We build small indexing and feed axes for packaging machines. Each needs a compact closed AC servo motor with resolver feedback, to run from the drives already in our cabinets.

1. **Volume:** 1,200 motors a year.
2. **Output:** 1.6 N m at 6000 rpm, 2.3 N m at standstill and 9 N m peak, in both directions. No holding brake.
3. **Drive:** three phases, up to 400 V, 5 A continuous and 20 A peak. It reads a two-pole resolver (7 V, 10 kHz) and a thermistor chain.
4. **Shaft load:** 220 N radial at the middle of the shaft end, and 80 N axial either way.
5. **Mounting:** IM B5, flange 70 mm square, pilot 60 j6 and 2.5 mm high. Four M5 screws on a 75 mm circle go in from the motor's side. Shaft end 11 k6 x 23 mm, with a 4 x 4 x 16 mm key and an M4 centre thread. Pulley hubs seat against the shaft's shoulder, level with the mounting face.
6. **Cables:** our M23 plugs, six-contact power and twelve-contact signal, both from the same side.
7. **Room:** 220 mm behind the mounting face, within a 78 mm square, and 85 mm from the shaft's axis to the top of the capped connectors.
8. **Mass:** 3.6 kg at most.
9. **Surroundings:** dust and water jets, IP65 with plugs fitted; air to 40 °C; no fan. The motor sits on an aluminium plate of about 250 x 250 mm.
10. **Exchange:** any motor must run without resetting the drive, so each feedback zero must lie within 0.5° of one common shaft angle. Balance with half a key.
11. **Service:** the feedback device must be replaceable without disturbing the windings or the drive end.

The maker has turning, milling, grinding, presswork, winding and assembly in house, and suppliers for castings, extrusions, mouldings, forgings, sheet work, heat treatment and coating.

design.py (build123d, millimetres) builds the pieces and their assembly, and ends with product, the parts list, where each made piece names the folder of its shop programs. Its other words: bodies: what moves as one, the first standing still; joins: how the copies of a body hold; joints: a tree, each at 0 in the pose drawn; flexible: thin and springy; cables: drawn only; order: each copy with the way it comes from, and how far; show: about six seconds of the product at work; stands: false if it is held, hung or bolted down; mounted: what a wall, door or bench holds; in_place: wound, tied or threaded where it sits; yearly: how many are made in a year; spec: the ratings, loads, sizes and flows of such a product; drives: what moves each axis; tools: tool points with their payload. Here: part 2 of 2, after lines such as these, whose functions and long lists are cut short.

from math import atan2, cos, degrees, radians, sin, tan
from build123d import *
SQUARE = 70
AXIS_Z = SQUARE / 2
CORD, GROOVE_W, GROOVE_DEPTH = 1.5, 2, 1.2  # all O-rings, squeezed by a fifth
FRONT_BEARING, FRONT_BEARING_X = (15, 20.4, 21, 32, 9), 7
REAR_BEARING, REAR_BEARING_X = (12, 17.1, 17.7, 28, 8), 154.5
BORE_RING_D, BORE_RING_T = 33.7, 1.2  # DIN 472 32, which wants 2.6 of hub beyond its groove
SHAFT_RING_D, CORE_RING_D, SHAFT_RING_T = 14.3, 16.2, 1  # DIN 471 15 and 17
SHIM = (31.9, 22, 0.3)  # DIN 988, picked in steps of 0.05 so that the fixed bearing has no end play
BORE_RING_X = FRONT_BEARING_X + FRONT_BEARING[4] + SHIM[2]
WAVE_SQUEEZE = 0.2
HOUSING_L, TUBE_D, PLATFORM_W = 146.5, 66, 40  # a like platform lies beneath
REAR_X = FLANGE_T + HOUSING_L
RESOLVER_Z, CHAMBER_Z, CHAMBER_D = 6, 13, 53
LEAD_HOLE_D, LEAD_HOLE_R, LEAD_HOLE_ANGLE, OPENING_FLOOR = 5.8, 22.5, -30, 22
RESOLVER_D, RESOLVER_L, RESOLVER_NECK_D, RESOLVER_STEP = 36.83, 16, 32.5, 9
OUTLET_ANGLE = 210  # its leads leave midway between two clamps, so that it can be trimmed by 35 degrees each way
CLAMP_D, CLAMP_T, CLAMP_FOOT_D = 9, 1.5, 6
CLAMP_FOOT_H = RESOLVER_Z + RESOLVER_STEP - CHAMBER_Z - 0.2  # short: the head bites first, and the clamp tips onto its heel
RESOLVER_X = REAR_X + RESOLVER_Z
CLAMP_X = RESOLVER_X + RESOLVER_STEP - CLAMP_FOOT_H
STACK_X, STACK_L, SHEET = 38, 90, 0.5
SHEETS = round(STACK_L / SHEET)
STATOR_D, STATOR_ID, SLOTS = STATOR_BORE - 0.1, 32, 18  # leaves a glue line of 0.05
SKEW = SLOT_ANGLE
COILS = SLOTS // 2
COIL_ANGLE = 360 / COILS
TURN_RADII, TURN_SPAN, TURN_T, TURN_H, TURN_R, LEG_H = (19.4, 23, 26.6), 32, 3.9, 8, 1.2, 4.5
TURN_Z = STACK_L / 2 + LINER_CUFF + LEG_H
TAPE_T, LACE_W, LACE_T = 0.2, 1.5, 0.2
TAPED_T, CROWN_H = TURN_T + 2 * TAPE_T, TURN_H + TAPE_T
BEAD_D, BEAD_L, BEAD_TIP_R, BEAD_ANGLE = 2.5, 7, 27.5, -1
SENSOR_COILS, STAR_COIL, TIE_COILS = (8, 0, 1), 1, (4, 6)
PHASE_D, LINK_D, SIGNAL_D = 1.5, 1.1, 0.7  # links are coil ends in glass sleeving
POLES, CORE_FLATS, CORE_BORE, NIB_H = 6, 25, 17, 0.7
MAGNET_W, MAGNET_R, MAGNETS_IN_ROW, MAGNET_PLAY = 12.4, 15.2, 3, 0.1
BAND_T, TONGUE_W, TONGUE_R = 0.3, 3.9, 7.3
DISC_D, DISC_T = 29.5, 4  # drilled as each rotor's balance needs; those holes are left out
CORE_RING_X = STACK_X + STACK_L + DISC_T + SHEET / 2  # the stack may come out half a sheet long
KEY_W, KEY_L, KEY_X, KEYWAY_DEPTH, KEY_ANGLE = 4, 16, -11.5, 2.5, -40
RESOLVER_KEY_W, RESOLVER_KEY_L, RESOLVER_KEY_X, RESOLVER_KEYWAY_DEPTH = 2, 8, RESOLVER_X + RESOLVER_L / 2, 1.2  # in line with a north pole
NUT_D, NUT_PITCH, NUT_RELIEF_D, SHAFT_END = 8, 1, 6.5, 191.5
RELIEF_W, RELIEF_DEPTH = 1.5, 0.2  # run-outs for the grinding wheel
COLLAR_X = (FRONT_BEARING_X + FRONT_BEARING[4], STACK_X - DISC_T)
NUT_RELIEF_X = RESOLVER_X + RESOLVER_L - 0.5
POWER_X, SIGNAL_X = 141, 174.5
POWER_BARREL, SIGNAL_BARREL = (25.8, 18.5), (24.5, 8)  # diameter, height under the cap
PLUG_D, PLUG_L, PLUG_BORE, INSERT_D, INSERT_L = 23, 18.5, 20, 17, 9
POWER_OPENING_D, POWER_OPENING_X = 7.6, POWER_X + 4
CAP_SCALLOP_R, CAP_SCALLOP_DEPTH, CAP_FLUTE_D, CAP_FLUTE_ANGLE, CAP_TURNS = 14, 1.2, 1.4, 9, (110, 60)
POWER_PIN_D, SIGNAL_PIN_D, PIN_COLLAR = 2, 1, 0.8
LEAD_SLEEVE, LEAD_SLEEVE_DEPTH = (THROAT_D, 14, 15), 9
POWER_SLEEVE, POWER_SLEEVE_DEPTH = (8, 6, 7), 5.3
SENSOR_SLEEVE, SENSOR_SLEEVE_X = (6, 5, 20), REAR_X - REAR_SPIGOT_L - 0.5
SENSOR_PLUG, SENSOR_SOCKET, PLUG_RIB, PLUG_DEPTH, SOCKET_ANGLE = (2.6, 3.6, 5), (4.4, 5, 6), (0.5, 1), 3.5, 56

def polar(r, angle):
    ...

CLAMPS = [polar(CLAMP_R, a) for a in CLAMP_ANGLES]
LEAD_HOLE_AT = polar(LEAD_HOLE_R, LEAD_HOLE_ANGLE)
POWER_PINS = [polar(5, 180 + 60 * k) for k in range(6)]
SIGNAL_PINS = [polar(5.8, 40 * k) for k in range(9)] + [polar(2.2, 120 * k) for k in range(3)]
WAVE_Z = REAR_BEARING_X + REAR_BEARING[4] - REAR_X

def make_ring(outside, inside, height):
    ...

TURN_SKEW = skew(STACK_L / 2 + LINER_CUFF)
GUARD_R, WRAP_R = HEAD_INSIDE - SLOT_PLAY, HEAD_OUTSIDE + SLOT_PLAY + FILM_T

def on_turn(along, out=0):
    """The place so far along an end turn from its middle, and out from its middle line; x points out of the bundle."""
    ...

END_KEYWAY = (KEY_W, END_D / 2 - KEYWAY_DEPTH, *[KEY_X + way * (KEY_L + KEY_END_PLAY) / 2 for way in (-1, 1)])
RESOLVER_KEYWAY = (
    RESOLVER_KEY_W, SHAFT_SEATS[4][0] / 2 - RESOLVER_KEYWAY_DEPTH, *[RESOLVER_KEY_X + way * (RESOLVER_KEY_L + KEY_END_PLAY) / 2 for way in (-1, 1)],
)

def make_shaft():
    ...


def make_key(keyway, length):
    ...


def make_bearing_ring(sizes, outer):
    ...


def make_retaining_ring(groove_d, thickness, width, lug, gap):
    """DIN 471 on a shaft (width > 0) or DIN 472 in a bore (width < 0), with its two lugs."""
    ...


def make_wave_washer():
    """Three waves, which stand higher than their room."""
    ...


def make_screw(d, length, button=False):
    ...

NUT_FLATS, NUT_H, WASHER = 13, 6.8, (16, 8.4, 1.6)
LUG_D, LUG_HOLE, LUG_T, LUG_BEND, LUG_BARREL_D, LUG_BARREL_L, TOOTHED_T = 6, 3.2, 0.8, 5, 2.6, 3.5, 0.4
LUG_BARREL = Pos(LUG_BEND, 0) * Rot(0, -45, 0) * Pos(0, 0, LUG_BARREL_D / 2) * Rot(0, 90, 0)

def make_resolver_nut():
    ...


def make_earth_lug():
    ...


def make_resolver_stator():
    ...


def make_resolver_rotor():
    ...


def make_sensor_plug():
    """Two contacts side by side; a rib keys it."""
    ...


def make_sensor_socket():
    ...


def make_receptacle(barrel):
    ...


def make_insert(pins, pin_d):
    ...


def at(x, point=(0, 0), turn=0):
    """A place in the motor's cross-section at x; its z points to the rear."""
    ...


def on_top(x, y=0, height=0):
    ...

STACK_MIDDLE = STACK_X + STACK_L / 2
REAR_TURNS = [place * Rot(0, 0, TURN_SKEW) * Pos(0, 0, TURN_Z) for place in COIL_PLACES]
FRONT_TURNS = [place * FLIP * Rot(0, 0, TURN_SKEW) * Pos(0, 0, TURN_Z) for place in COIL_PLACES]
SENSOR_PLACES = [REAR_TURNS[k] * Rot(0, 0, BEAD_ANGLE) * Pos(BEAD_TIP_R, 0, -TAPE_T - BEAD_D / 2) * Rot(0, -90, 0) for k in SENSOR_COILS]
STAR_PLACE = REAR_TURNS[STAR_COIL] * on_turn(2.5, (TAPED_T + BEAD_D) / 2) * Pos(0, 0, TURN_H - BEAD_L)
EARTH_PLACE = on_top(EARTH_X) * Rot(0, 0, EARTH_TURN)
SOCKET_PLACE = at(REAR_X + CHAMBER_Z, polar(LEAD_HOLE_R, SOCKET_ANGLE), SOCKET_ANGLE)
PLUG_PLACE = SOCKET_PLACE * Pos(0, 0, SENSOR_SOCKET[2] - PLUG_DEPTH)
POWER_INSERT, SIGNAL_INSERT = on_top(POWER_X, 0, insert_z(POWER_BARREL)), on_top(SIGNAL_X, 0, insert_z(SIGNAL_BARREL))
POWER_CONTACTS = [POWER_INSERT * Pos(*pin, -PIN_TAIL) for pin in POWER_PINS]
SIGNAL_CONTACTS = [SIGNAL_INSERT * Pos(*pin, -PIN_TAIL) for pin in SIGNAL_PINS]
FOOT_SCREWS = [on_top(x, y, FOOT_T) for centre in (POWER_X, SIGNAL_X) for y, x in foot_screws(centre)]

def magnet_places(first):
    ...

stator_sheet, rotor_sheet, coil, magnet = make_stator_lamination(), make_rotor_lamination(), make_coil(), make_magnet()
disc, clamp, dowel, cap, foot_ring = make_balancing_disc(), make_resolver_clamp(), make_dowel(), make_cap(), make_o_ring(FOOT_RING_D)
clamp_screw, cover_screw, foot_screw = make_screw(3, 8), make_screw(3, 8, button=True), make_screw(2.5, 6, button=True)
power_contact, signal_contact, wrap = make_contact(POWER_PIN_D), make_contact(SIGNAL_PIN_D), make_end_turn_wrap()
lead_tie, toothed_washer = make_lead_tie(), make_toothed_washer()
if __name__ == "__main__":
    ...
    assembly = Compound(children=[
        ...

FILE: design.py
        at(0, turn=KEY_ANGLE) * make_shaft(),  # Shaft-1
        at(KEY_X, turn=KEY_ANGLE) * make_key(END_KEYWAY, KEY_L),  # Key-1
        at(RESOLVER_KEY_X, turn=KEY_ANGLE) * make_key(RESOLVER_KEYWAY, RESOLVER_KEY_L),  # Resolver key-1
        *[at(STACK_X + SHEET * k, turn=KEY_ANGLE) * rotor_sheet for k in range(SHEETS)],  # Rotor lamination
        *[at(x) * disc for x in (STACK_X - DISC_T, STACK_X + STACK_L)],  # Balancing disc
        *[place * magnet for place in magnet_places(0)],  # North magnet
        *[place * magnet for place in magnet_places(1)],  # South magnet
        at(STACK_X) * make_ring(2 * (MAGNET_R + BAND_T), 2 * MAGNET_R, STACK_L),  # Rotor band-1
        at(CORE_RING_X, turn=KEY_ANGLE) * make_retaining_ring(CORE_RING_D, SHAFT_RING_T, 2.3, 3.6, 1.5),  # Core circlip-1
        at(FRONT_BEARING_X) * make_bearing_ring(FRONT_BEARING, False),  # Front bearing inner-1
        at(FRONT_BEARING_X) * make_bearing_ring(FRONT_BEARING, True),  # Front bearing outer-1
        at(REAR_BEARING_X) * make_bearing_ring(REAR_BEARING, False),  # Rear bearing inner-1
        at(REAR_BEARING_X) * make_bearing_ring(REAR_BEARING, True),  # Rear bearing outer-1
        at(COLLAR_X[0]) * make_ring(*SHIM),  # Bearing shim-1
        at(BORE_RING_X) * make_retaining_ring(BORE_RING_D, BORE_RING_T, -3.2, 5, 5),  # Bore circlip-1
        at(FRONT_BEARING_X - SHAFT_RING_T) * make_retaining_ring(SHAFT_RING_D, SHAFT_RING_T, 2.2, 3.2, 1.5),  # Shaft circlip-1
        at(REAR_X + WAVE_Z - WAVE_SQUEEZE / 2) * make_wave_washer(),  # Wave washer-1
        at(RESOLVER_X) * make_resolver_stator(),  # Resolver stator-1
        at(RESOLVER_X, turn=KEY_ANGLE) * make_resolver_rotor(),  # Resolver rotor-1
        at(RESOLVER_X + RESOLVER_L) * make_ring(*WASHER),  # Resolver washer-1
        at(RESOLVER_X + RESOLVER_L + WASHER[2]) * make_resolver_nut(),  # Resolver nut-1
        *[at(CLAMP_X, p) * clamp for p in CLAMPS],  # Resolver clamp
        *[at(CLAMP_X + CLAMP_FOOT_H + CLAMP_T, p) * clamp_screw for p in CLAMPS],  # Clamp screw
        EARTH_PLACE * Pos(0, 0, TOOTHED_T) * make_earth_lug(),  # Earth lug-1
        *[EARTH_PLACE * Pos(0, 0, z) * toothed_washer for z in (0, TOOTHED_T + LUG_T)],  # Toothed washer
        EARTH_PLACE * Pos(0, 0, LUG_T + 2 * TOOTHED_T) * make_screw(3, 6),  # Earth screw-1
        at(SENSOR_SLEEVE_X, LEAD_HOLE_AT) * make_ring(*SENSOR_SLEEVE),  # Sensor sleeve-1
        SOCKET_PLACE * make_sensor_socket(),  # Sensor socket-1
        PLUG_PLACE * make_sensor_plug(),  # Sensor plug-1
        on_top(POWER_OPENING_X, 0, -POWER_SLEEVE_DEPTH) * make_ring(*POWER_SLEEVE),  # Power sleeve-1
        on_top(SIGNAL_X, 0, -LEAD_SLEEVE_DEPTH) * make_ring(*LEAD_SLEEVE),  # Lead sleeve-1
        on_top(POWER_X) * make_receptacle(POWER_BARREL),  # Power receptacle-1
        POWER_INSERT * make_insert(POWER_PINS, POWER_PIN_D),  # Power insert-1
        *[place * power_contact for place in POWER_CONTACTS],  # Power contact
        on_top(SIGNAL_X) * make_receptacle(SIGNAL_BARREL),  # Signal receptacle-1
        SIGNAL_INSERT * make_insert(SIGNAL_PINS, SIGNAL_PIN_D),  # Signal insert-1
        *[place * signal_contact for place in SIGNAL_CONTACTS],  # Signal contact
        *[on_top(x, 0, GROOVE_DEPTH / 2) * foot_ring for x in (POWER_X, SIGNAL_X)],  # Foot O-ring
        *[place * foot_screw for place in FOOT_SCREWS],  # Receptacle screw
        on_top(POWER_X, 0, POWER_BARREL[1]) * Rot(0, 0, CAP_TURNS[0]) * cap,  # Cap-1
        on_top(SIGNAL_X, 0, SIGNAL_BARREL[1]) * Rot(0, 0, CAP_TURNS[1]) * cap,  # Cap-2
    ])


# ---------------------------------------------------------------- product


def copies(name, count):
    return [f"{name}-{k + 1}" for k in range(count)]


def one_by_one(names, way, travel):
    return [{"put": [name], "from": way, "travel": travel} for name in names]


def put(names, way, travel):
    return {"put": [names] if isinstance(names, str) else names, "from": way, "travel": travel}


def along_skew(names):
    return {**put(names, REAR, STACK_L + 15), "lead": STACK_L * 360 / SKEW, "at": [0, 0, AXIS_Z]}


def in_row(names):
    return [[a, b, "glue"] for a, b in zip(names, names[1:])]


FRONT, REAR, ABOVE = [-1, 0, 0], [1, 0, 0], [0, 0, 1]
STATOR_SHEETS, ROTOR_SHEETS = copies("Stator lamination", SHEETS), copies("Rotor lamination", SHEETS)
LINERS, WEDGES = copies("Slot liner", SLOTS), copies("Slot wedge", SLOTS)
COIL_NAMES = [f"Coil {'WUV'[k % 3]}-{k // 3 + 1}" for k in range(COILS)]
TAPES, STITCHES, WRAPS = copies("Phase tape", 2 * COILS), copies("Lacing", 2 * COILS), copies("End turn wrap", 2)
THERMISTORS, TIES = copies("Thermistor", len(SENSOR_COILS)), copies("Lead tie", len(TIE_COILS))
COIL_SLOTS = [[(2 * k + side) % SLOTS for side in (-2, 1)] for k in range(COILS)]
MAGNET_ROWS = [[f"{('North', 'South')[pole % 2]} magnet-{pole // 2 * MAGNETS_IN_ROW + k + 1}" for k in range(MAGNETS_IN_ROW)] for pole in range(POLES)]
MAGNETS, DISCS = sum(MAGNET_ROWS, []), copies("Balancing disc", 2)
POWER_UNIT = ["Power receptacle-1", "Power insert-1", *copies("Power contact", len(POWER_PINS))]
SIGNAL_UNIT = ["Signal receptacle-1", "Signal insert-1", *copies("Signal contact", len(SIGNAL_PINS))]
BLACK = "#262322 paint"
WIRE = {"bought": "enamelled copper wire 0.67 grade 2, class H, 40 turns", "material": "copper", "finish": "copper", "grams": 34}
CORD_TIE = {"bought": "polyester lacing cord, flat 1.5", "finish": "white plastic", "grams": 0.02}
FRONT_BALLS, REAR_BALLS = [f"ball bearing {size}-2Z/C3, greased for life, 150 C" for size in (6002, 6001)]
MAGNET = {"bought": "neodymium magnet segment N40UH 29.9 x 12.4 x 2.7", "finish": "nickel", "grams": 6.4}
RESOLVER = "hollow-shaft resolver size 15, two-pole, 7 V 10 kHz"
POWER_SOCKET = "M23 power receptacle, 6 contacts, 630 V 28 A"
SIGNAL_SOCKET = "M23 signal receptacle, 12 contacts, 160 V 7 A"


def plug_thread(male, start):
    return [{"male": male, "d": PLUG_D, "pitch": 1, "from": [0, 0, start], "to": [0, 0, start + PLUG_L]}]


def radial(angle):
    return [0, *polar(1, angle)]


def stop(place, point=(0, 0, 0), way=(0, 0, 1)):
    """A point that a lead passes and its heading there, both given from a place."""
    start = (place * Pos(*point)).position
    return ["frame", list(start), list(((place * Pos(Vector(point) + Vector(way))).position - start).normalized())]


def lead(d, colour, *stops):
    return {"d": d, "finish": f"{colour} plastic", "through": list(stops)}


def around(x, r, angle, way=1):
    """A stop on a circle about the axis; way 1 leads to greater angles."""
    return stop(at(x, turn=angle), (r, 0, 0), (0, way, 0))


DOWNWARD, TURN_TOP, GLASS = (0, 0, -1), Pos(0, 0, TURN_H), "#e6d9b0"
CROWN_X = STACK_MIDDLE + TURN_Z + CROWN_H + LACE_T  # what lies on the rear end turns begins here
DROP_X = POWER_OPENING_X + 1.3  # the phase leads drop behind the wrap
TROUGH_X, TROUGH_R = RESOLVER_X + RESOLVER_L - 1.6, CHAMBER_D / 2 - 0.5  # round the resolver, past the clamp screws' heads


def phase_lead(contact, coil, lane, colour):
    """Down through the sleeve, then half-way round on the end turns, in the outer (1), middle or inner lane."""
    r, y, along = TURN_RADII[1] + lane * PHASE_D, -lane * PHASE_D, 2.3 + lane * 3
    last = round(COIL_ANGLE * coil + TURN_SKEW) - 14 + lane * 7
    return lead(
        PHASE_D, colour, stop(POWER_CONTACTS[contact], way=DOWNWARD),
        stop(on_top(DROP_X, y, POWER_SLEEVE[2] - POWER_SLEEVE_DEPTH), way=DOWNWARD), stop(on_top(DROP_X, y, -POWER_SLEEVE_DEPTH), way=DOWNWARD),
        around(DROP_X, r, 120), *[around(CROWN_X + PHASE_D / 2, r, a) for a in (*range(150, int(last) - 10, 30), last)],
        stop(REAR_TURNS[coil] * on_turn(along) * TURN_TOP, way=(-0.25, 1, -0.5)),
    )


def earth_lead():
    """Once round the receptacle's throat, so that the receptacle lifts off."""
    foot = on_top(POWER_X)
    loop = [(46, 7.3, 9.5, (0, -1, 0.3)), (-24, 7.2, 7.5, (-0.2, -1, -0.7)), (-90, 4.9, 5.5, (-0.3, -1, 0.1))]
    return lead(
        PHASE_D, "green", stop(EARTH_PLACE * Pos(0, 0, TOOTHED_T) * LUG_BARREL, (0, 0, LUG_BARREL_L)),
        *[stop(foot * Rot(0, 0, angle), (r, 0, z), way) for angle, r, z, way in loop],
        stop(POWER_CONTACTS[0]),
    )


def arch(start, end, rise=0.8):
    """A short link that rises from one place and comes down on another."""
    chord, up = (end.position - start.position).normalized(), start.z_axis.direction * rise
    return stop(Pos(start.position), way=chord + up), stop(Pos(end.position), way=chord - up)


def jumper(coil):
    """From a coil to the next of its phase, over the front end turns."""
    turns, end = FRONT_TURNS[(coil + 3) % COILS], 10
    return lead(
        LINK_D, GLASS, stop(turns * on_turn(end) * TURN_TOP, way=(-0.5, 1, 0.3)),
        stop(turns * Rot(0, 0, 1.5 * COIL_ANGLE), (TURN_RADII[1], 0, CROWN_H + LACE_T + LINK_D / 2), (-0.2, 1, 0)),
        stop(FRONT_TURNS[coil] * on_turn(-end) * TURN_TOP, way=(-0.4, 1, -0.3)),
    )


def bead_lead(k, side):
    """From a thermistor, up between the end turns and the guard."""
    return [
        stop(SENSOR_PLACES[k], (0, side * SIGNAL_D / 2, BEAD_L)),
        *[stop(REAR_TURNS[SENSOR_COILS[k]] * Rot(0, 0, side * 1.2 - 4), (GUARD_R + SIGNAL_D, 0, z)) for z in (1.5, TURN_H - 1)],
    ]


def backward(stops):
    return [[body, point, [-v for v in way]] for body, point, way in stops[::-1]]


def bead_link(k):
    """Chains a thermistor to the next, over the end turns."""
    over = stop(REAR_TURNS[SENSOR_COILS[k]] * Rot(0, 0, 15), (GUARD_R + SIGNAL_D, 0, TURN_H + 3), (0, 1, 0))
    return lead(SIGNAL_D, "blue", *bead_lead(k, 1), over, *backward(bead_lead(k + 1, -1)))


def sensor_lead(k, side, *detour):
    """From an end of the chain through the sleeve to the plug; the slack lies in the resolver's chamber."""
    r = LEAD_HOLE_R + side * SIGNAL_D
    return lead(
        SIGNAL_D, "blue", *bead_lead(k, side), *detour,
        *[stop(at(x, turn=LEAD_HOLE_ANGLE), (r, 0, 0)) for x in (SENSOR_SLEEVE_X, REAR_X + CHAMBER_Z + 1)],
        around(TROUGH_X, TROUGH_R + (side - 1) * SIGNAL_D / 2, 5), around(TROUGH_X + 3.5, TROUGH_R + (side - 1) * SIGNAL_D / 2, 40),
        stop(PLUG_PLACE, (0, side * SIGNAL_D, SENSOR_PLUG[2]), (0, 0, -1)),
    )


def socket_lead(side, contact):
    return lead(
        SIGNAL_D, "blue", stop(SOCKET_PLACE, (side * SIGNAL_D, SENSOR_SOCKET[1] / 2, 1.2), (0, 1, 0)),
        stop(SIGNAL_CONTACTS[contact], (0, 0, -12)), stop(SIGNAL_CONTACTS[contact]),
    )


def resolver_lead(k, contact, colour):
    """A third of the way round the chamber's wall, in two layers of three."""
    outlet = at(RESOLVER_X + (RESOLVER_STEP + RESOLVER_L) / 2 + k // 3, turn=OUTLET_ANGLE + 3 - 3 * (k % 3))
    x, r = TROUGH_X + k // 3 * SIGNAL_D, TROUGH_R - k % 3 * SIGNAL_D
    return lead(
        SIGNAL_D, colour, stop(outlet, (RESOLVER_NECK_D / 2, 0, 0), (1, 0, 0)), *[around(x, r, a, -1) for a in (180, 155, 130)],
        stop(on_top(SIGNAL_X + 1, -7.5, -11 - k % 3 * SIGNAL_D), (k // 3, 0, 0), (-0.3, 1, 0.3)),
        stop(SIGNAL_CONTACTS[contact], (0, 0, -7)), stop(SIGNAL_CONTACTS[contact]),
    )


STAR_TOP = STAR_PLACE * Pos(0, 0, BEAD_L)
LEADS = [
    phase_lead(3, 7, 0, "black"), phase_lead(5, 8, -1, "brown"), phase_lead(1, 6, 1, "grey"), earth_lead(),
    *[jumper(k) for k in range(COILS - 3)],
    *[lead(LINK_D, GLASS, *arch(REAR_TURNS[coil] * on_turn(along) * TURN_TOP, STAR_TOP * Pos(*polar(0.6, side))))
      for coil, along, side in ((0, 10, 270), (1, -4, 190), (2, -8, 110))],
    bead_link(0), bead_link(1), sensor_lead(0, -1),
    sensor_lead(2, 1, *[around(CROWN_X + 4.5, r, a, -1) for r, a in ((GUARD_R + 2, 25), (LEAD_HOLE_R - 1, -8))]),
    socket_lead(1, 2), socket_lead(-1, 1),
    *[resolver_lead(k, *pair) for k, pair in enumerate(zip((6, 5, 11, 7, 8, 9), ("red", "black", "yellow", "blue", "white", "orange")))],
]


def wind(k):
    """A coil goes in through the slot mouths; its liners are folded and wedged, and its ends taped and formed."""
    return [
        {"put": [COIL_NAMES[k]], "in_place": "wound"}, along_skew([WEDGES[slot] for slot in COIL_SLOTS[k]]),
        {"put": TAPES[k::COILS], "in_place": "wound"},
    ]


product = {
    "name": "AC servo motor, 70 mm flange, with resolver",
    "yearly": 1200,
    "pieces": {
        "Housing": {"folder": "housing", "material": "aluminium 6063-T6", "finish": BLACK},
        "Front flange": {"folder": "front_flange", "material": "aluminium 6061-T6", "finish": BLACK},
        "Rear housing": {"folder": "rear_housing", "material": "aluminium 6061-T6", "finish": BLACK},
        "Rear cover": {"folder": "rear_cover", "material": "aluminium 6061-T6", "finish": BLACK},
        "Shaft": {"folder": "shaft", "material": "steel C45", "finish": "steel",
                  "threads": [{"male": True, "d": NUT_D, "pitch": NUT_PITCH, "from": [0, 0, NUT_RELIEF_X + RELIEF_W], "to": [0, 0, SHAFT_END]}]},
        # Both laminations are stamped from fully annealed strip, 0.5 over its insulating bonding varnish
        "Stator lamination": {"folder": "stator_lamination", "material": "electrical steel M400-50A", "finish": "steel"},
        "Rotor lamination": {"folder": "rotor_lamination", "material": "electrical steel M400-50A", "finish": "steel"},
        "Balancing disc": {"folder": "balancing_disc", "material": "brass C360", "finish": "brass"},
        "Resolver clamp": {"folder": "resolver_clamp", "material": "free-cutting steel 11SMnPb30", "finish": "zinc steel"},
        "Lead guard": {"folder": "lead_guard", "material": "aramid paper", "finish": "#ece4cc plastic"},
        "End turn wrap": {"folder": "end_turn_wrap", "material": "aramid paper", "finish": "#ece4cc plastic"},
        "Insulating ring": {"folder": "insulating_ring", "material": "aramid paper", "finish": "#ece4cc plastic"},
        "Rating plate": {"folder": "rating_plate", "material": "PET", "finish": "#cfcac4 plastic"},
        "Coil U": WIRE, "Coil V": WIRE, "Coil W": WIRE,
        "Slot liner": {"bought": "aramid paper slot liner 0.2, class H", "finish": "#ece4cc plastic", "grams": 0.4, "flexible": True},
        "Slot wedge": {"bought": "aramid slot wedge strip 3 x 0.5, class H", "finish": "#d9c89a plastic", "grams": 0.15, "flexible": True},
        "Phase tape": {"bought": "aramid paper tape 0.1 x 9, class H, half-lapped", "finish": "#ece4cc plastic", "grams": 0.2, "flexible": True},
        "Lacing": CORD_TIE, "Lead tie": CORD_TIE,
        "Thermistor": {"bought": "PTC thermistor 150 C, one bead of a triple set to DIN 44082", "finish": "#3060b0 plastic", "grams": 0.2},
        "Sensor plug": {"bought": "crimp plug, 2 contacts at 1.25, keyed, 125 C", "material": "PA6-GF30 V0", "finish": "white plastic", "grams": 0.1},
        "Sensor socket": {"bought": "crimp socket, 2 contacts at 1.25, keyed, 125 C", "material": "PA6-GF30 V0", "finish": "white plastic", "grams": 0.2},
        "Star point": {"bought": "crimp splice 1.5 mm2 in a class H sleeve", "material": "copper", "finish": "white plastic", "grams": 0.3},
        "North magnet": MAGNET, "South magnet": MAGNET,
        "Rotor band": {"bought": "glass banding tape in epoxy 0.3, class H", "finish": "#b9a468 plastic", "grams": 5},
        "Key": {"bought": "parallel key DIN 6885 A 4 x 4 x 16", "material": "steel C45", "finish": "steel", "grams": 1.9},
        "Resolver key": {"bought": "parallel key DIN 6885 A 2 x 2 x 8", "material": "steel C45", "finish": "steel", "grams": 0.2},
        "Front bearing inner": {"bought": FRONT_BALLS, "finish": "steel", "grams": 9}, "Front bearing outer": {"bought": FRONT_BALLS, "finish": "steel", "grams": 22},
        "Rear bearing inner": {"bought": REAR_BALLS, "finish": "steel", "grams": 6}, "Rear bearing outer": {"bought": REAR_BALLS, "finish": "steel", "grams": 16},
        "Bearing shim": {"bought": "shim ring DIN 988 22 x 32 x 0.3", "material": "spring steel", "finish": "steel", "grams": 1},
        "Bore circlip": {"bought": "circlip DIN 472 32 x 1.2", "material": "spring steel", "finish": "blackened steel", "grams": 2.3, "flexible": True},
        "Shaft circlip": {"bought": "circlip DIN 471 15 x 1", "material": "spring steel", "finish": "blackened steel", "grams": 0.8, "flexible": True},
        "Core circlip": {"bought": "circlip DIN 471 17 x 1", "material": "spring steel", "finish": "blackened steel", "grams": 0.9, "flexible": True},
        "Wave washer": {"bought": "wave washer 27 x 21 x 0.3, free height 3, for bearing 6001", "material": "spring steel", "finish": "blackened steel", "grams": 0.5, "flexible": True},
        "Shaft seal": {"bought": "radial shaft seal 15 x 25 x 5 FKM, with dust lip", "material": "rubber FKM", "finish": "#4a2c20 rubber", "grams": 3},
        "Flange O-ring": {"bought": "ORING 56x1.5", "material": "rubber FKM"}, "Rear O-ring": {"bought": "ORING 58x1.5", "material": "rubber FKM"},
        "Cover O-ring": {"bought": "ORING 50x1.5", "material": "rubber FKM"}, "Foot O-ring": {"bought": "ORING 18x1.5", "material": "rubber FKM"},
        "Resolver stator": {"bought": RESOLVER, "finish": "steel", "grams": 65},
        "Resolver rotor": {"bought": RESOLVER, "finish": "steel", "grams": 25},
        "Resolver washer": {"bought": "ISO7089 M8"}, "Resolver nut": {"bought": "ISO4032 M8x1"},
        "Dowel": {"bought": "ISO2338 3x8"},
        "Flange screw": {"bought": "ISO4762 M4x16", "finish": "blackened steel"},
        "Tie screw": {"bought": "ISO4762 M4x40", "finish": "blackened steel"},
        "Cover screw": {"bought": "ISO7380 M3x8", "finish": "blackened steel"},
        "Receptacle screw": {"bought": "ISO7380 M2.5x6", "finish": "blackened steel"},
        "Clamp screw": {"bought": "ISO4762 M3x8"}, "Earth screw": {"bought": "ISO4762 M3x6"},
        "Toothed washer": {"bought": "toothed lock washer DIN 6798 A 3.2", "material": "spring steel", "finish": "zinc steel", "grams": 0.05},
        "Earth lug": {"bought": "ring terminal M3, 1 mm2, angled 45 degrees", "material": "copper", "finish": "tin", "grams": 0.4},
        "Lead sleeve": {"bought": "silicone tube 16 x 14, 15 long", "material": "silicone", "finish": "#a5452c rubber", "grams": 0.8},
        "Power sleeve": {"bought": "silicone tube 8 x 6, 7 long", "material": "silicone", "finish": "#a5452c rubber", "grams": 0.2},
        "Sensor sleeve": {"bought": "silicone tube 6 x 5, 20 long", "material": "silicone", "finish": "#a5452c rubber", "grams": 0.2},
        "Power receptacle": {"bought": POWER_SOCKET, "material": "zinc", "finish": BLACK, "grams": 52, "threads": plug_thread(True, POWER_BARREL[1])},
        "Power insert": {"bought": POWER_SOCKET, "material": "PA6-GF30 V0", "finish": "#d8741c plastic", "grams": 2.3},
        "Power contact": {"bought": POWER_SOCKET, "material": "brass C360", "finish": "gold", "grams": 0.9},
        "Signal receptacle": {"bought": SIGNAL_SOCKET, "material": "zinc", "finish": BLACK, "grams": 31, "threads": plug_thread(True, SIGNAL_BARREL[1])},
        "Signal insert": {"bought": SIGNAL_SOCKET, "material": "PA6-GF30 V0", "finish": "#2f7a45 plastic", "grams": 2.4},
        "Signal contact": {"bought": SIGNAL_SOCKET, "material": "brass C360", "finish": "gold", "grams": 0.3},
        # The caps keep out dust in transit; the plugs that take their place seal the receptacles
        "Cap": {"bought": "protective screw cap M23 x 1", "material": "PA6", "finish": "#2b2b2d plastic", "grams": 4.5, "threads": plug_thread(False, 0)},
    },
    "bodies": {
        "frame": ["Housing-1"],
        "rotor": [
            "Shaft-1", "Key-1", "Resolver key-1", *ROTOR_SHEETS, *DISCS, *MAGNETS, "Rotor band-1", "Core circlip-1",
            "Front bearing inner-1", "Rear bearing inner-1", "Shaft circlip-1", "Resolver rotor-1", "Resolver washer-1", "Resolver nut-1",
        ],
    },
    "joins": [
        # The strip is bought coated; each stack is pressed and baked at 190 C, and its varnish bonds it
        *in_row(STATOR_SHEETS), *in_row(ROTOR_SHEETS),
        # The stator lies against a shoulder, centred by a mandrel, in epoxy that cures at 120 C: the cooling housing grips it.
        # Every sheet of both stacks is glued to its seat; each tenth is listed
        *[[name, "Housing-1", "glue"] for name in STATOR_SHEETS[::10] + STATOR_SHEETS[-1:]],
        *[[name, "Shaft-1", "glue"] for name in ROTOR_SHEETS[::10] + ROTOR_SHEETS[-1:] + DISCS],
        # Impregnating varnish bonds winding, insulation and stack all through; one bond of each piece is listed
        *[[LINERS[slot], name, "glue"] for name, slots in zip(COIL_NAMES, COIL_SLOTS) for slot in slots],
        *[[wedge, liner, "glue"] for wedge, liner in zip(WEDGES, LINERS)],
        *[[name, COIL_NAMES[k % COILS], "glue"] for k, name in enumerate(TAPES)],
        *[[name, tape, "tie"] for name, tape in zip(STITCHES, TAPES)],
        *[[name, TAPES[k], "tie"] for name, k in zip(TIES, TIE_COILS)],
        *[[wrap, tape, "glue"] for wrap, tape in zip(WRAPS, TAPES[::COILS])],
        *[[name, TAPES[k], "glue"] for name, k in zip(THERMISTORS, SENSOR_COILS)], ["Star point-1", TAPES[STAR_COIL], "glue"],
        *[["Lead guard-1", name, "glue"] for name in TAPES[:COILS:3]],
        # Each magnet is glued on its flat, to sixty sheets at once
        *[join for row in MAGNET_ROWS for join in in_row([DISCS[0], *row, DISCS[1]])],
        *[["Rotor band-1", name, "glue"] for name in MAGNETS],
        *[[name, "Shaft-1", "press"] for name in ("Key-1", "Resolver key-1", "Front bearing inner-1", "Rear bearing inner-1")],
        # Medium-strength threadlocker holds this nut, and likewise every screw but the earth screw
        ["Resolver nut-1", "Shaft-1", "glue"],
        ["Shaft circlip-1", "Shaft-1", "snap"], ["Core circlip-1", "Shaft-1", "snap"], ["Bore circlip-1", "Front flange-1", "snap"],
        ["Shaft seal-1", "Front flange-1", "press"], ["Dowel-1", "Housing-1", "press"], ["Dowel-2", "Housing-1", "press"],
        ["Power sleeve-1", "Housing-1", "press"], ["Lead sleeve-1", "Rear housing-1", "press"], ["Sensor sleeve-1", "Rear housing-1", "press"],
        ["Sensor socket-1", "Rear housing-1", "glue"], ["Sensor plug-1", "Sensor socket-1", "press"],
        ["Insulating ring-1", "Front flange-1", "glue"], ["Rating plate-1", "Housing-1", "glue"],
    ],
    "joints": [{"name": "shaft", "type": "hinge", "on": "frame", "moves": "rotor", "at": [FRONT_BEARING_X, 0, AXIS_Z], "axis": [1, 0, 0]}],
    "drives": [{"joint": "shaft", "by": ["Coil U-1", "North magnet-1"], "rated": 1.6, "peak": 9, "speed": 36000, "brake": False}],
    "tools": [{"on": "Shaft-1", "at": [KEY_X, 0, AXIS_Z], "payload_kg": 22}],  # 220 N across the shaft end
    # Supply, all from the amplifier in its cabinet, which also holds the fuses, current limit and stop circuit:
    #   three phases from a 565 V link, to 400 V, 3 A rated and 15 A peak: power contacts 4, 6 and 2, by leads of 0.75 mm2
    #     to the first coil of U, V and W; jumpers chain each phase's three coils, and the last ones meet in the star point
    #   protective earth: power contact 1 to the earth lug on the housing, and through bare joint faces to both shields and the cover;
    #     contacts 3 and 5 stay free for the brake option
    #   resolver, 7 V 10 kHz 50 mA: excitation on signal contacts 7 and 6, sine on 12 and 8, cosine on 9 and 10
    #   three thermistors in series, one a phase, 2.5 V 2 mA: through the plug to signal contacts 2 and 3, and the amplifier's cut-out input
    # Every lead has its full length: untied, it cuts across the open bore and lets its receptacle lift 20 for crimping
    "cables": LEADS,
    "order": [
        {"put": ["Housing-1"]},
        put("Dowel-1", FRONT, 10), put("Dowel-2", REAR, 10),
        {"group": "stator", "steps": [
            {"put": STATOR_SHEETS[:1]}, *one_by_one(STATOR_SHEETS[1:], REAR, 2),
            along_skew(LINERS),
            *[step for k in range(COILS) for step in wind(k)],
            *[put(name, radial(COIL_ANGLE * k + TURN_SKEW + BEAD_ANGLE + 180), 10) for name, k in zip(THERMISTORS, SENSOR_COILS)],
            put("Star point-1", REAR, 12),
            {"put": STITCHES, "in_place": "tied"},
            put(WRAPS[0], REAR, 20), put(WRAPS[1], FRONT, 20),
        ]},
        # The gluing jig keys the stack's notch to the rear dowel
        put("@stator", REAR, HOUSING_L),
        # The power side is finished and flash-tested while both ends are open: its leads are drawn back, tied down and shut in by the guard
        put("Power sleeve-1", ABOVE, 15),
        *one_by_one(["Toothed washer-1", "Earth lug-1", "Toothed washer-2", "Earth screw-1"], ABOVE, 15),
        put("Foot O-ring-1", ABOVE, 15), put(POWER_UNIT, ABOVE, 20), put(copies("Receptacle screw", 8)[:4], ABOVE, 45),
        {"put": TIES, "in_place": "tied"}, put("Lead guard-1", REAR, 30),
        {"group": "flange", "steps": [
            {"put": ["Front flange-1"]},
            put(["Front bearing outer-1", "Front bearing inner-1"], REAR, 20), put("Bearing shim-1", REAR, 10), put("Bore circlip-1", REAR, 10),
            put("Insulating ring-1", REAR, 10), put("Flange O-ring-1", REAR, 10),
        ]},
        {"group": "core", "steps": [{"put": ROTOR_SHEETS[:1]}, *one_by_one(ROTOR_SHEETS[1:], REAR, 2)]},
        {"group": "rotor", "steps": [
            {"put": ["Shaft-1"]},
            put("Balancing disc-1", REAR, 160), put("@core", REAR, 160),
            *[put(name, radial(KEY_ANGLE + 360 / POLES * pole), 10) for pole, row in enumerate(MAGNET_ROWS) for name in row],
            put("Balancing disc-2", REAR, 70), put("Core circlip-1", REAR, 65),
            {"put": ["Rotor band-1"], "in_place": "wound"},
            put("@flange", FRONT, 50), put("Shaft circlip-1", FRONT, 35), put("Shaft seal-1", FRONT, 35),
            put(["Rear bearing outer-1", "Rear bearing inner-1"], REAR, 40),
            put(["Key-1", "Resolver key-1"], radial(KEY_ANGLE), 10),
        ]},
        put("@rotor", FRONT, 200),
        put(copies("Flange screw", 4), FRONT, 25),
        {"group": "rear shield", "steps": [
            {"put": ["Rear housing-1"]},
            put("Rear O-ring-1", FRONT, 10), put("Wave washer-1", FRONT, 15), put("Sensor sleeve-1", FRONT, 25),
        ]},
        # Only the thermistors' pair crosses this joint: its plug goes through the sleeve first, and is drawn taut from behind as the shield closes
        put("@rear shield", REAR, 45),
        put(copies("Tie screw", 4), REAR, 50),
        # The shaft is held by its key while the nut is tightened
        put(["Resolver stator-1", "Resolver rotor-1"], REAR, 35), put("Resolver washer-1", REAR, 15), put("Resolver nut-1", REAR, 15),

        put("Lead sleeve-1", ABOVE, 15), put("Foot O-ring-2", ABOVE, 15), put(SIGNAL_UNIT, ABOVE, 20), put(copies("Receptacle screw", 8)[4:], ABOVE, 45),
        # Through the open chamber the signal leads are laid to its wall, and fixed there with spots of silicone
        put("Sensor socket-1", REAR, 25), put("Sensor plug-1", REAR, 20),
        # Commutation zero, the same on every motor: 2 A of direct current into U and out of V and W draw the keys' north pole to the notch.
        # The resolver's stator is turned until sine is nil and cosine positive, within 0.3 degrees; keys and notch leave it 5 at most to go.
        # Only then are the clamp screws tightened, and the zero is checked against the induced voltage
        put(copies("Resolver clamp", 3), REAR, 25), put(copies("Clamp screw", 3), REAR, 30),
        {"group": "cover", "steps": [{"put": ["Rear cover-1"]}, put("Cover O-ring-1", FRONT, 10)]},
        put("@cover", REAR, 15), put(copies("Cover screw", 4), REAR, 15),
        put("Rating plate-1", ABOVE, 10), put("Cap-1", ABOVE, 25), put("Cap-2", ABOVE, 35),
    ],
    "show": [
        {"move": {"shaft": 90}, "seconds": 0.7}, {"move": {"shaft": 270}, "seconds": 0.8}, {"move": {"shaft": 0}, "seconds": 0.9},
        {"move": {"shaft": 1440}, "seconds": 2.2, "steady": True}, {"move": {"shaft": 720}, "seconds": 1.4},
    ],
    "stands": False,
    "mounted": ["Front flange-1"],
    "spec": {
        "grams": 3200, "size": [220, SQUARE, 109], "volts": 400, "watts": 1000, "ip": 65,
        "mates": [["Front flange-1", "PCD 75"]],
        "loads": [{"on": "Shaft-1", "newtons": 220, "way": [0, 0, -1], "at": [KEY_X, 0, AXIS_Z]}, {"joint": "shaft", "newton_metres": 9}],
    },
}
